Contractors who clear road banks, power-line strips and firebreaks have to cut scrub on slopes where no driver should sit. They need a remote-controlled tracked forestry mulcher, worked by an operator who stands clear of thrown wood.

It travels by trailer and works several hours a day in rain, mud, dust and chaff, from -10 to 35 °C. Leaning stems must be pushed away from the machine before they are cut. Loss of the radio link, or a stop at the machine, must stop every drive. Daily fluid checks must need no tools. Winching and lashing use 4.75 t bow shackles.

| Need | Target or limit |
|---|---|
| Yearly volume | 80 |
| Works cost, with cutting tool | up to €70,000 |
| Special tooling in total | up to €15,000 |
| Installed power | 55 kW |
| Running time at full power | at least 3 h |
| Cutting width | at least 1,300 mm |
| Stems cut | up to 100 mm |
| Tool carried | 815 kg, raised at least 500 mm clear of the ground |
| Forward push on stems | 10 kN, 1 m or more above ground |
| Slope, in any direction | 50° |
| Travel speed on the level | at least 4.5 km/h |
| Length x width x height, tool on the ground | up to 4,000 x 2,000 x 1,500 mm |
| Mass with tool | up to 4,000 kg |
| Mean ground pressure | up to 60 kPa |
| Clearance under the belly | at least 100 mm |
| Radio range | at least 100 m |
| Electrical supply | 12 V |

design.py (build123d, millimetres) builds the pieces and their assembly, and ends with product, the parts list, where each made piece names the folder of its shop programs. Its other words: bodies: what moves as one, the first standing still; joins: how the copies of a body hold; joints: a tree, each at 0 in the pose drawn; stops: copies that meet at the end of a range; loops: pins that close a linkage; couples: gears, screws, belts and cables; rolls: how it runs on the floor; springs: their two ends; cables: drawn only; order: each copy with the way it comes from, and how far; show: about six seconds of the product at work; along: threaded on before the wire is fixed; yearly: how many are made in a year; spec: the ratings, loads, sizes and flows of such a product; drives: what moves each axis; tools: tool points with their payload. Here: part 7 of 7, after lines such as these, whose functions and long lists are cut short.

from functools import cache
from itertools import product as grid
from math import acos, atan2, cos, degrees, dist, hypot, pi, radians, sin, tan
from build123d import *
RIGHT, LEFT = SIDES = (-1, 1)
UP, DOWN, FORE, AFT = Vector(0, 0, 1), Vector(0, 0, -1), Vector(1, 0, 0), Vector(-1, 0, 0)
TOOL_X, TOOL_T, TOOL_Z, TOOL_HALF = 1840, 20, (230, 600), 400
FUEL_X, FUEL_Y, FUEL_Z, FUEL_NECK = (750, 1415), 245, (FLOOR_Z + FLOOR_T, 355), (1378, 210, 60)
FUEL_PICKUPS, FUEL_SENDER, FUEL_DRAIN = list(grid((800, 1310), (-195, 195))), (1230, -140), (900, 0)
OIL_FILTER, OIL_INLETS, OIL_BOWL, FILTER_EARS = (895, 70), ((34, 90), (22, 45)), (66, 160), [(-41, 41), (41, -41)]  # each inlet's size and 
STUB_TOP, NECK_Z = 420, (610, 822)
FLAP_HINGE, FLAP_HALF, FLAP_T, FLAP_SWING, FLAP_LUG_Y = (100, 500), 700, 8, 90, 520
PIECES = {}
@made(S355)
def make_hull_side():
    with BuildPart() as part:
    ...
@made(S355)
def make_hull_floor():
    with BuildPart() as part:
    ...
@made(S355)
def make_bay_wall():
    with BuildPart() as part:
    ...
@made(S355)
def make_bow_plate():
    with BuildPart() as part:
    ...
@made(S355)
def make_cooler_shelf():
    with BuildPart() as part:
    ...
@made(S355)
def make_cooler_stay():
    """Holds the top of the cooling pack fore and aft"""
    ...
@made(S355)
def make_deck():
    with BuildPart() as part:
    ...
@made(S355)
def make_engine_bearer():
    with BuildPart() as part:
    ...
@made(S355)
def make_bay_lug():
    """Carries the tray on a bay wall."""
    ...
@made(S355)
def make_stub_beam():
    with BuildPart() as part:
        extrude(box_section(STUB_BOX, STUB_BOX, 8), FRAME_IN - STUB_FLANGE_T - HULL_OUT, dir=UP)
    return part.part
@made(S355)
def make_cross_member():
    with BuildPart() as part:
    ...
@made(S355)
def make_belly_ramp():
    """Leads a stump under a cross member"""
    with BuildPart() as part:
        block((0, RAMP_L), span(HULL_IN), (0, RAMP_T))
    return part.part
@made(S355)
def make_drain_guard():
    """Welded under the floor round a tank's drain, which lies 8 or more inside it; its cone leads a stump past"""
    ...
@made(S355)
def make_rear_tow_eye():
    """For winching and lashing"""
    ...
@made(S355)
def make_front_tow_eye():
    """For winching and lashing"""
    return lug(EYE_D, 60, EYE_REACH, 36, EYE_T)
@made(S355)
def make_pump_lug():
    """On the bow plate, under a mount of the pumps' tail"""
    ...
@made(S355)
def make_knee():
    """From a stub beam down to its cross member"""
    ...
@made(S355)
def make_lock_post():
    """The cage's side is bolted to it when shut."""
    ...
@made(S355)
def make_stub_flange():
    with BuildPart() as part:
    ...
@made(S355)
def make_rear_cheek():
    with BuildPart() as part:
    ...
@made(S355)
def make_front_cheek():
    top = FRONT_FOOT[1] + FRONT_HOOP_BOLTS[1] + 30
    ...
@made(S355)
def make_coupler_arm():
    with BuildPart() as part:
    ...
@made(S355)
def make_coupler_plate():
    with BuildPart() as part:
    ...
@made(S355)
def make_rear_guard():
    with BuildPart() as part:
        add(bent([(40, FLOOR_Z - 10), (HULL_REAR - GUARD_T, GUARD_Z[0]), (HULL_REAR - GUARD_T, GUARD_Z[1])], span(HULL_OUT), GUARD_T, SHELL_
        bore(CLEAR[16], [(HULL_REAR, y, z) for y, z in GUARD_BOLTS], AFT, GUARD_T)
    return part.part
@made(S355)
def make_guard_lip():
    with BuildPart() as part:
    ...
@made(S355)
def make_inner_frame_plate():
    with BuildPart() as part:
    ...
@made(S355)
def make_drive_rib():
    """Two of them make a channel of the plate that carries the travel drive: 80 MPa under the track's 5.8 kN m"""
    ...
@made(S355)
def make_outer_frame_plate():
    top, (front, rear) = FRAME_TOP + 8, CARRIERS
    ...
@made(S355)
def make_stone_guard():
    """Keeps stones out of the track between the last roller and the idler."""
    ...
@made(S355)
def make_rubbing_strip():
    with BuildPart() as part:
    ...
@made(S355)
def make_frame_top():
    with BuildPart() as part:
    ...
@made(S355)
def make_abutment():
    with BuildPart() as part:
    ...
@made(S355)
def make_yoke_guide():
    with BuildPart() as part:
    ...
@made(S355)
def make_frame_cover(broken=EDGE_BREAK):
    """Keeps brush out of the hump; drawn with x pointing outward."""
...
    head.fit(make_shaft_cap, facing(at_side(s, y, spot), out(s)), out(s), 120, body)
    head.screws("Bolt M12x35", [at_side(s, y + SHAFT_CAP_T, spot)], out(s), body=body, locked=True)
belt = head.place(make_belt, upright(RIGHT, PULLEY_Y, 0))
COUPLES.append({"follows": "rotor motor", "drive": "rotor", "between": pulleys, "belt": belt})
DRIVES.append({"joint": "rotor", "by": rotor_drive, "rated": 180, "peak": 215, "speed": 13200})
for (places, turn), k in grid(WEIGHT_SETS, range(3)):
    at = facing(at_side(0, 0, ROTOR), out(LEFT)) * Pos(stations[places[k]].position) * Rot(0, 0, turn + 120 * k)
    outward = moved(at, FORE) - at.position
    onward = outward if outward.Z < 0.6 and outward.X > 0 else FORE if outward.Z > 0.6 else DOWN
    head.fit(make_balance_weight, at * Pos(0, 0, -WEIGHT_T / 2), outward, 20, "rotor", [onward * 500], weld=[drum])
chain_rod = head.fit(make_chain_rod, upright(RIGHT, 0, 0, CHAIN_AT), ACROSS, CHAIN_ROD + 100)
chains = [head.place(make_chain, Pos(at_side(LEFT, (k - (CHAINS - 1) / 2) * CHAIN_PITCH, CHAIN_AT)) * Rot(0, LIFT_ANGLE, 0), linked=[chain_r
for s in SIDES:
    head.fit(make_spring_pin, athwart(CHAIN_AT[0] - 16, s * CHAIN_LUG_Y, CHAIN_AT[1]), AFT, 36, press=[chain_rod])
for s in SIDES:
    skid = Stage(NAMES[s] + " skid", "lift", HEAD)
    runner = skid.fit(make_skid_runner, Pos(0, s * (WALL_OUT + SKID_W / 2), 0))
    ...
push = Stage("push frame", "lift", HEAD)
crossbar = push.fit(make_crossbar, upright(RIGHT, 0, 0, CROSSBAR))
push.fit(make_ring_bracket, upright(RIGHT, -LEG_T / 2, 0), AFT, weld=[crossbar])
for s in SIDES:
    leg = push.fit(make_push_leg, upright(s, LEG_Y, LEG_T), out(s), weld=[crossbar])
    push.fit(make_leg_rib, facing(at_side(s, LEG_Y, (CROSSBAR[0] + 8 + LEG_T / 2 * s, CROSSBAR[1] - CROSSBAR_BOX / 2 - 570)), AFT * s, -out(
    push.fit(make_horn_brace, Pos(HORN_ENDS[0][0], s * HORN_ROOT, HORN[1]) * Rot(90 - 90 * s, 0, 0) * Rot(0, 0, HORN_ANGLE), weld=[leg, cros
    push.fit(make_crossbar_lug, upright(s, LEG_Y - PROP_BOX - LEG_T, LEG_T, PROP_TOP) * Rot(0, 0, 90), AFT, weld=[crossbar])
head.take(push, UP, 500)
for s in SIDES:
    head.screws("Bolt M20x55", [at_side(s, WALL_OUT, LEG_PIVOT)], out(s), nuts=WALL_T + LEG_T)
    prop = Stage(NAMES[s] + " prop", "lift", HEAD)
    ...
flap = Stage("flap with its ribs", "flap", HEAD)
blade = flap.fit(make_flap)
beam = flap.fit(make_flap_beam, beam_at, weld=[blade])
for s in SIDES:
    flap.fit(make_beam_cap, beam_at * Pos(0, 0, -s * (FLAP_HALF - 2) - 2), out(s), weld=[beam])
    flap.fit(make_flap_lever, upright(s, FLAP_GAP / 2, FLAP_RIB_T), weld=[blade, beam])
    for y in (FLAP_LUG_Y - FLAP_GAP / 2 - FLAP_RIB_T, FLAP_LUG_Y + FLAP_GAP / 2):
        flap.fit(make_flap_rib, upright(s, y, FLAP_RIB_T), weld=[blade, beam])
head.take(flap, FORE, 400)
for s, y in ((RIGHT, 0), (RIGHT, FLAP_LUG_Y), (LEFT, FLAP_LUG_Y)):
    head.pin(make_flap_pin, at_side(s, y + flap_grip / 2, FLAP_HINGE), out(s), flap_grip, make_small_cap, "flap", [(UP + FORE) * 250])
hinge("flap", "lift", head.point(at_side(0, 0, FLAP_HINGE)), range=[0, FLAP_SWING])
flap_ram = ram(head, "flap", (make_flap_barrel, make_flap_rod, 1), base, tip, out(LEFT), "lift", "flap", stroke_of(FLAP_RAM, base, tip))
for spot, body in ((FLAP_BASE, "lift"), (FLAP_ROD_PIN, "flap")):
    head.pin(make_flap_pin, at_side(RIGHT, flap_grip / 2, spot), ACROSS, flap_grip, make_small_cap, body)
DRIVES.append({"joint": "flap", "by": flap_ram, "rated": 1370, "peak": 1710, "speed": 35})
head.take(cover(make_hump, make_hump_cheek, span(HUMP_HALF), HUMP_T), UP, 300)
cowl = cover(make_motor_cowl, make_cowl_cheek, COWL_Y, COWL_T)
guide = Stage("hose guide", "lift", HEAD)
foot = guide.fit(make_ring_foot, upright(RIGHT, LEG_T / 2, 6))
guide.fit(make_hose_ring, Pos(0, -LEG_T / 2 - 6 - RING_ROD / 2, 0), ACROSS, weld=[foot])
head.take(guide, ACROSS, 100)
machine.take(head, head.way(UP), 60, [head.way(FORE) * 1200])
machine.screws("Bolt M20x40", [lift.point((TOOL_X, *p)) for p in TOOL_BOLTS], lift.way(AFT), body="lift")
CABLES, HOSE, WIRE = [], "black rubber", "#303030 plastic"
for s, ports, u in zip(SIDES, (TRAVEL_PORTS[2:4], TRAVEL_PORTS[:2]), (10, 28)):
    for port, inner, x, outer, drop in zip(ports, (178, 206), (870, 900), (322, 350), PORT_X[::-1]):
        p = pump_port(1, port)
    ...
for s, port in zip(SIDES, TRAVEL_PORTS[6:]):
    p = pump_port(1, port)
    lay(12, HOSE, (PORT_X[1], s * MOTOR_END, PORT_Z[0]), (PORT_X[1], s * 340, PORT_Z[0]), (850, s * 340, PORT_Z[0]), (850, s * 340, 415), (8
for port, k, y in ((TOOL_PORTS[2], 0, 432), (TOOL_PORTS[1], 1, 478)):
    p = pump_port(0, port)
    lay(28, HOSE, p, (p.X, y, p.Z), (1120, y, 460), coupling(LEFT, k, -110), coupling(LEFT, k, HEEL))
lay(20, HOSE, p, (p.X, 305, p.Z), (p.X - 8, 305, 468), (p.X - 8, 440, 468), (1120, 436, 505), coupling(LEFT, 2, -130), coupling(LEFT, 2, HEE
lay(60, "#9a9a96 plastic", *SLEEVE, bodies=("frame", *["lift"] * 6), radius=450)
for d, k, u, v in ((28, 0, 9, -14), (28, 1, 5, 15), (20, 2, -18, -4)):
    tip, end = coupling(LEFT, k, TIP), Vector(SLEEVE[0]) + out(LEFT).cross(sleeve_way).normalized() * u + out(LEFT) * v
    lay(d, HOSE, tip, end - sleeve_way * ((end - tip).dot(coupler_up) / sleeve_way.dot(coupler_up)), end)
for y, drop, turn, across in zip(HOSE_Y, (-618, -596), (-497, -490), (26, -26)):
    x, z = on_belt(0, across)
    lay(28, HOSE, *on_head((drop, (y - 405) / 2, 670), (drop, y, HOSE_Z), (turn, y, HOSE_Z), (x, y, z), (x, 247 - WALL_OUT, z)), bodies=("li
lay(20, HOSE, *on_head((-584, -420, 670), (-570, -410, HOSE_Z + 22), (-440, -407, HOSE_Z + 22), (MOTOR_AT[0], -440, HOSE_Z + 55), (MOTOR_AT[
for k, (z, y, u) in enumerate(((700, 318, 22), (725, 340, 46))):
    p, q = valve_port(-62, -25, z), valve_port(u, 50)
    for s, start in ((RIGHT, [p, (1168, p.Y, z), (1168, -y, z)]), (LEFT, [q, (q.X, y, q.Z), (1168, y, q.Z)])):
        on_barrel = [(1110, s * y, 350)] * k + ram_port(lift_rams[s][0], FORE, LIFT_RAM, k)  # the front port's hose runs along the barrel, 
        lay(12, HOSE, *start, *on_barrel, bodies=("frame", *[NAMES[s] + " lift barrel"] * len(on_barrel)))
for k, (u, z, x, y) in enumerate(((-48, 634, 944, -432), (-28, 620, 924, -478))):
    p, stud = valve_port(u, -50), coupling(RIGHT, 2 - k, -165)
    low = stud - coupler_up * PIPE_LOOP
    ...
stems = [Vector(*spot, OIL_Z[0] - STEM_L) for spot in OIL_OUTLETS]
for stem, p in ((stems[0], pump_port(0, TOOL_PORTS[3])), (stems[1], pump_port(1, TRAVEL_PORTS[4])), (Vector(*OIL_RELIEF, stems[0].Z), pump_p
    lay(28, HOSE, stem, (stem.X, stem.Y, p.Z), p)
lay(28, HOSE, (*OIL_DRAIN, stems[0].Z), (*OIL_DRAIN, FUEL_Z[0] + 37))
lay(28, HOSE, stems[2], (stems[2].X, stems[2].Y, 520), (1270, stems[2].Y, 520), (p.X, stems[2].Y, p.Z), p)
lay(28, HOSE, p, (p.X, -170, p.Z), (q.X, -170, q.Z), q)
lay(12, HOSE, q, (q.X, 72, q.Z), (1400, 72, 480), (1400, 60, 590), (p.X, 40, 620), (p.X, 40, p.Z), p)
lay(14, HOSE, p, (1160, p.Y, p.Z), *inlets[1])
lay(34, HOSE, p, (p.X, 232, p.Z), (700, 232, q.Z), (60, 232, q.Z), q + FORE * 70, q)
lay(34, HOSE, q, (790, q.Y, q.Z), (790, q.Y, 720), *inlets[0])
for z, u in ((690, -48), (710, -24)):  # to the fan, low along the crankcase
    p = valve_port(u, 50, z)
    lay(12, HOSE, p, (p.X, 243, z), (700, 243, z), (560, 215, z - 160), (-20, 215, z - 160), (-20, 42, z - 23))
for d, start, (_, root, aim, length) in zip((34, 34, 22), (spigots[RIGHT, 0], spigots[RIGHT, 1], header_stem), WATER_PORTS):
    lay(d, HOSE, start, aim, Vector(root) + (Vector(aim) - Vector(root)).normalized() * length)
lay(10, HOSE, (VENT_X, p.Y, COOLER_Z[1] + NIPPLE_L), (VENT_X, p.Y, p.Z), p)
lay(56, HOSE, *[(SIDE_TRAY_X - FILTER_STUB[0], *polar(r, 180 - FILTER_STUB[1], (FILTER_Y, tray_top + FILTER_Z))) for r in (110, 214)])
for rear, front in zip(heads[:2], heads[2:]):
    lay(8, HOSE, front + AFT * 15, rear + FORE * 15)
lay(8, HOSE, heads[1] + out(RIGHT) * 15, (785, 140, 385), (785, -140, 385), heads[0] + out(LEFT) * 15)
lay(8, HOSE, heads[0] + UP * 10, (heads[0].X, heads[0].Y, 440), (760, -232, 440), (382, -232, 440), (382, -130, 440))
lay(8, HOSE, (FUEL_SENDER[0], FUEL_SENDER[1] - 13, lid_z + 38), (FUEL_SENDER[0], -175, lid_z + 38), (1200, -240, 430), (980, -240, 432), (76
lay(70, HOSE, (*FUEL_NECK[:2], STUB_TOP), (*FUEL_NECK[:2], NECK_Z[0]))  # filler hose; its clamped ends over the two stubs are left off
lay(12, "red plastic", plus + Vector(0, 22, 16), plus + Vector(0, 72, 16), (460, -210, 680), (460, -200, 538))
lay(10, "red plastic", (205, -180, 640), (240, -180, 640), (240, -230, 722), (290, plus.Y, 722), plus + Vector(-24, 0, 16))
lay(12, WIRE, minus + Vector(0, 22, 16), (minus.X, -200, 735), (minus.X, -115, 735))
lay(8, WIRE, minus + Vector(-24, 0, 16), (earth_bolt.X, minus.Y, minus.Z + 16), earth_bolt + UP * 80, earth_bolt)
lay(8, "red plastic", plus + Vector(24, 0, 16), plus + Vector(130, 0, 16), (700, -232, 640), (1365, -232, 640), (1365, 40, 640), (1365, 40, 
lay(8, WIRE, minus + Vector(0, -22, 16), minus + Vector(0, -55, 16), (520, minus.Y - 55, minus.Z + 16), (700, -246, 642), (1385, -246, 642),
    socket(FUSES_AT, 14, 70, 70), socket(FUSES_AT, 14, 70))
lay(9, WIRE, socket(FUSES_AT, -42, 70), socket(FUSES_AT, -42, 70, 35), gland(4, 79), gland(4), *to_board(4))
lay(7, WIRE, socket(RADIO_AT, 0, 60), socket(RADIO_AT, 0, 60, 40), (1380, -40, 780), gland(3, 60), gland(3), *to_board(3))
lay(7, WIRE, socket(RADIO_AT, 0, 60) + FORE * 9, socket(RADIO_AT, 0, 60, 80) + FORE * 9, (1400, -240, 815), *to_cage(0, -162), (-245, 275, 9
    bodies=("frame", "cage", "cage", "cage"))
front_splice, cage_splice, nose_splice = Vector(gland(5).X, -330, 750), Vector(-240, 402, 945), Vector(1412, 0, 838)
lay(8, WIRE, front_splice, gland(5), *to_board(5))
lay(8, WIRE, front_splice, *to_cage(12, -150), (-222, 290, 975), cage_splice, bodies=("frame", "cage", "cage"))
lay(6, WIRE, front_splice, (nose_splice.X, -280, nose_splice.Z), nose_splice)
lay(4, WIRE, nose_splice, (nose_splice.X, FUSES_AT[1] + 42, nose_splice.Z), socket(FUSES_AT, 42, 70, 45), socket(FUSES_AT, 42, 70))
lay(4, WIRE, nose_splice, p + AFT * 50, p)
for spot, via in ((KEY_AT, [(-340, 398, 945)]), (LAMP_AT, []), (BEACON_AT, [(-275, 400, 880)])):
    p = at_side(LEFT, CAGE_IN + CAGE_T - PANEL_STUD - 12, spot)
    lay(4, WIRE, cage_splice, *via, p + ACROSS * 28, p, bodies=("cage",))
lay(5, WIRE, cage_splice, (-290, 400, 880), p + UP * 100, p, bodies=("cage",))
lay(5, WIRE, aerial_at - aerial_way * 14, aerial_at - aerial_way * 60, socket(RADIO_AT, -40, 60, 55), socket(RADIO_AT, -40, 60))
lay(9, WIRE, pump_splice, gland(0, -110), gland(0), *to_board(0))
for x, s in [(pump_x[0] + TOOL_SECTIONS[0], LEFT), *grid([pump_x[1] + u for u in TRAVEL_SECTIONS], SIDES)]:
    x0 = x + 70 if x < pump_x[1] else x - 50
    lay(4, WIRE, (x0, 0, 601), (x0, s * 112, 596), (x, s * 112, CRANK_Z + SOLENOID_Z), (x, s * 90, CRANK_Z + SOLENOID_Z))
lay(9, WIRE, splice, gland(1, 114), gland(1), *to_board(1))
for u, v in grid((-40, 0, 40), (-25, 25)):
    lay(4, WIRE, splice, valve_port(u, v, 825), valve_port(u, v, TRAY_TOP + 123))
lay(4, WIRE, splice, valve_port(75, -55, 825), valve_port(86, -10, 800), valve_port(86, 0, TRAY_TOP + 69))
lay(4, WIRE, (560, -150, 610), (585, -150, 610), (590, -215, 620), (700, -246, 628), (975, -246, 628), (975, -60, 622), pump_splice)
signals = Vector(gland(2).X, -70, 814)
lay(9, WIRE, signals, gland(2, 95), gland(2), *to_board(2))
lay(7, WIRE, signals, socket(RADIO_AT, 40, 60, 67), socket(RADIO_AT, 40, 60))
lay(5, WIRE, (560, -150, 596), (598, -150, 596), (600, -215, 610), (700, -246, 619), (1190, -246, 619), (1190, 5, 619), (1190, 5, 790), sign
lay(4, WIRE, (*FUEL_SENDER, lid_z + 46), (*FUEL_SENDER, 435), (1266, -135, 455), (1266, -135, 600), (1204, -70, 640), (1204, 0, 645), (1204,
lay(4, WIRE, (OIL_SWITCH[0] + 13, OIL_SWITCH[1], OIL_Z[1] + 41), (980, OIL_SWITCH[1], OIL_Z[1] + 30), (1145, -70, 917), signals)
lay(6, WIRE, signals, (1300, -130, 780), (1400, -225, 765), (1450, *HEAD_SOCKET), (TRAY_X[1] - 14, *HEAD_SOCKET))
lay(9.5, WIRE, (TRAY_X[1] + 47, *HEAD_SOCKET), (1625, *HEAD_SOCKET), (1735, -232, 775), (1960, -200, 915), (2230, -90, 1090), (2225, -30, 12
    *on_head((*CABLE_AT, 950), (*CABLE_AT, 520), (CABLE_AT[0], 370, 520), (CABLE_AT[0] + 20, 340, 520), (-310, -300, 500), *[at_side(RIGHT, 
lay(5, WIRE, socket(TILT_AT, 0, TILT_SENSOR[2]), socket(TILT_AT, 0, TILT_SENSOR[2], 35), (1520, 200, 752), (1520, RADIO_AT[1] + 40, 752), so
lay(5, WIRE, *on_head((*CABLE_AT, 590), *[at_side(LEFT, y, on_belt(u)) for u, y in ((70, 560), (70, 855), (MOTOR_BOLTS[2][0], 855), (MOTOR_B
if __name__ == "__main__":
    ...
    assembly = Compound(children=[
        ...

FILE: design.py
        *[at * make_drive_stub() for at in PLACES["Drive stub"]],  # Drive stub
        *[at * fastener("Cap screw M16x45") for at in PLACES["Cap screw M16x45"]],  # Cap screw M16x45
        *[at * make_bearing_housing() for at in PLACES["Bearing housing"]],  # Bearing housing
        *[at * make_rotor_seal() for at in PLACES["Rotor seal"]],  # Rotor seal
        *[at * make_locating_ring() for at in PLACES["Locating ring"]],  # Locating ring
        *[at * make_rotor_bearing_inner() for at in PLACES["Rotor bearing inner"]],  # Rotor bearing inner
        *[at * make_rotor_bearing_outer() for at in PLACES["Rotor bearing outer"]],  # Rotor bearing outer
        *[at * make_seal_sleeve() for at in PLACES["Seal sleeve"]],  # Seal sleeve
        *[at * make_bearing_cap() for at in PLACES["Bearing cap"]],  # Bearing cap

        *[at * make_idle_stub() for at in PLACES["Idle stub"]],  # Idle stub
        *[at * make_motor_plate() for at in PLACES["Motor plate"]],  # Motor plate
        *[at * make_rotor_motor() for at in PLACES["Rotor motor"]],  # Rotor motor
        *[at * make_motor_shaft() for at in PLACES["Motor shaft"]],  # Motor shaft
        *[at * make_sensor_strap() for at in PLACES["Sensor strap"]],  # Sensor strap
        *[at * make_motor_key() for at in PLACES["Motor key"]],  # Motor key
        *[at * make_motor_pulley() for at in PLACES["Motor pulley"]],  # Motor pulley
        *[at * make_rotor_key() for at in PLACES["Rotor key"]],  # Rotor key
        *[at * make_rotor_pulley() for at in PLACES["Rotor pulley"]],  # Rotor pulley
        *[at * make_shaft_cap() for at in PLACES["Shaft cap"]],  # Shaft cap
        *[at * make_belt() for at in PLACES["Belt"]],  # Belt
        *[at * make_balance_weight() for at in PLACES["Balance weight"]],  # Balance weight
        *[at * make_chain_rod() for at in PLACES["Chain rod"]],  # Chain rod
        *[at * make_chain() for at in PLACES["Chain"]],  # Chain
        *[at * make_spring_pin() for at in PLACES["Spring pin"]],  # Spring pin
        *[at * make_skid_runner() for at in PLACES["Skid runner"]],  # Skid runner
        *[at * make_skid_plate() for at in PLACES["Skid plate"]],  # Skid plate
        *[at * make_skid_gusset() for at in PLACES["Skid gusset"]],  # Skid gusset
        *[at * make_skid_cap() for at in PLACES["Skid cap"]],  # Skid cap
        *[at * fastener("Bolt M14x25") for at in PLACES["Bolt M14x25"]],  # Bolt M14x25
        *[at * make_case_cover() for at in PLACES["Case cover"]],  # Case cover
        *[at * fastener("Button screw M10x20") for at in PLACES["Button screw M10x20"]],  # Button screw M10x20
        *[at * make_crossbar() for at in PLACES["Crossbar"]],  # Crossbar
        *[at * make_ring_bracket() for at in PLACES["Ring bracket"]],  # Ring bracket
        *[at * make_push_leg() for at in PLACES["Push leg"]],  # Push leg
        *[at * make_leg_rib() for at in PLACES["Leg rib"]],  # Leg rib
        *[at * make_horn_brace() for at in PLACES["Horn brace"]],  # Horn brace
        *[at * make_crossbar_lug() for at in PLACES["Crossbar lug"]],  # Crossbar lug
        *[at * fastener("Bolt M20x55") for at in PLACES["Bolt M20x55"]],  # Bolt M20x55
        *[at * fastener("Nut M20") for at in PLACES["Nut M20"]],  # Nut M20
        *[at * make_prop() for at in PLACES["Prop"]],  # Prop
        *[at * make_prop_sleeve() for at in PLACES["Prop sleeve"]],  # Prop sleeve
        *[at * fastener("Bolt M16x110") for at in PLACES["Bolt M16x110"]],  # Bolt M16x110
        *[at * fastener("Bolt M16x100") for at in PLACES["Bolt M16x100"]],  # Bolt M16x100
        *[at * make_flap() for at in PLACES["Flap"]],  # Flap
        *[at * make_flap_beam() for at in PLACES["Flap beam"]],  # Flap beam
        *[at * make_beam_cap() for at in PLACES["Beam cap"]],  # Beam cap
        *[at * make_flap_lever() for at in PLACES["Flap lever"]],  # Flap lever
        *[at * make_flap_rib() for at in PLACES["Flap rib"]],  # Flap rib
        *[at * make_flap_pin() for at in PLACES["Flap pin"]],  # Flap pin
        *[at * make_small_cap() for at in PLACES["Small cap"]],  # Small cap
        *[at * make_flap_barrel() for at in PLACES["Flap barrel"]],  # Flap barrel
        *[at * make_flap_rod() for at in PLACES["Flap rod"]],  # Flap rod
        *[at * make_hump() for at in PLACES["Hump"]],  # Hump
        *[at * make_hump_cheek() for at in PLACES["Hump cheek"]],  # Hump cheek
        *[at * fastener("Bolt M8x20") for at in PLACES["Bolt M8x20"]],  # Bolt M8x20
        *[at * make_motor_cowl() for at in PLACES["Motor cowl"]],  # Motor cowl
        *[at * make_cowl_cheek() for at in PLACES["Cowl cheek"]],  # Cowl cheek
        *[at * fastener("Nut M8") for at in PLACES["Nut M8"]],  # Nut M8
        *[at * make_ring_foot() for at in PLACES["Ring foot"]],  # Ring foot
        *[at * make_hose_ring() for at in PLACES["Hose ring"]],  # Hose ring
        *[at * fastener("Bolt M20x40") for at in PLACES["Bolt M20x40"]],  # Bolt M20x40
    ])

product = {
    "name": "Radio-controlled tracked forestry mulcher",
    "yearly": 80,
    "pieces": PIECES,
    "bodies": BODIES,
    "joins": JOINS,
    "joints": JOINTS,
    "loops": LOOPS,
    "couples": COUPLES,
    "stops": STOPS,
    "springs": SPRINGS,
    "drives": DRIVES,
    "cables": CABLES,
    "tools": [{"on": tool_plate, "at": lift.point((TOOL_X + TOOL_T, 0, sum(TOOL_Z) / 2)), "payload_kg": 815}],
    "order": machine.steps,
    "rolls": {"along": FORE, "wheels": [[NAMES[s] + " drive", sprockets[s]] for s in SIDES]},
    "spec": {
        "grams": 3285000,
        "size": [3450, 1790, 1580],
        "volts": 12,
        "flows": [{"of": "diesel", "bar": 0, "in": (*FUEL_NECK[:2], STUB_TOP - 5), "out": (FUEL_PICKUPS[0][0] + 20, FUEL_PICKUPS[0][1], FUEL_Z[0] + 10), "bore": 8},
                  *[{"of": "oil", "bar": 0, "in": filter_at + DOWN * (OIL_BOWL[1] + 10), "out": stem + UP * 5, "bore": 15} for stem in stems]],
        "loads": [{"joint": "rotor", "newton_metres": 215}, {"on": crossbar, "newtons": 10000, "way": AFT}, {"on": tool_plate, "newtons": 8000, "way": DOWN}],
    },
    "show": [
        {"move": {"engine shaft": 720, "fan": 720, "rotor": 360, "lift": 23}, "seconds": 1.2},
        {"move": {"engine shaft": 1440, "fan": 1440, "rotor": 1080, "flap": FLAP_SWING, "roll": 500}, "seconds": 1.3},
        {"move": {"engine shaft": 2520, "fan": 2520, "rotor": 2520, "lift": -8.5}, "seconds": 1.7},
        {"move": {"engine shaft": 3600, "fan": 3600, "rotor": 3960, "flap": 0, "roll": 1200}, "seconds": 1.8},
    ],
}
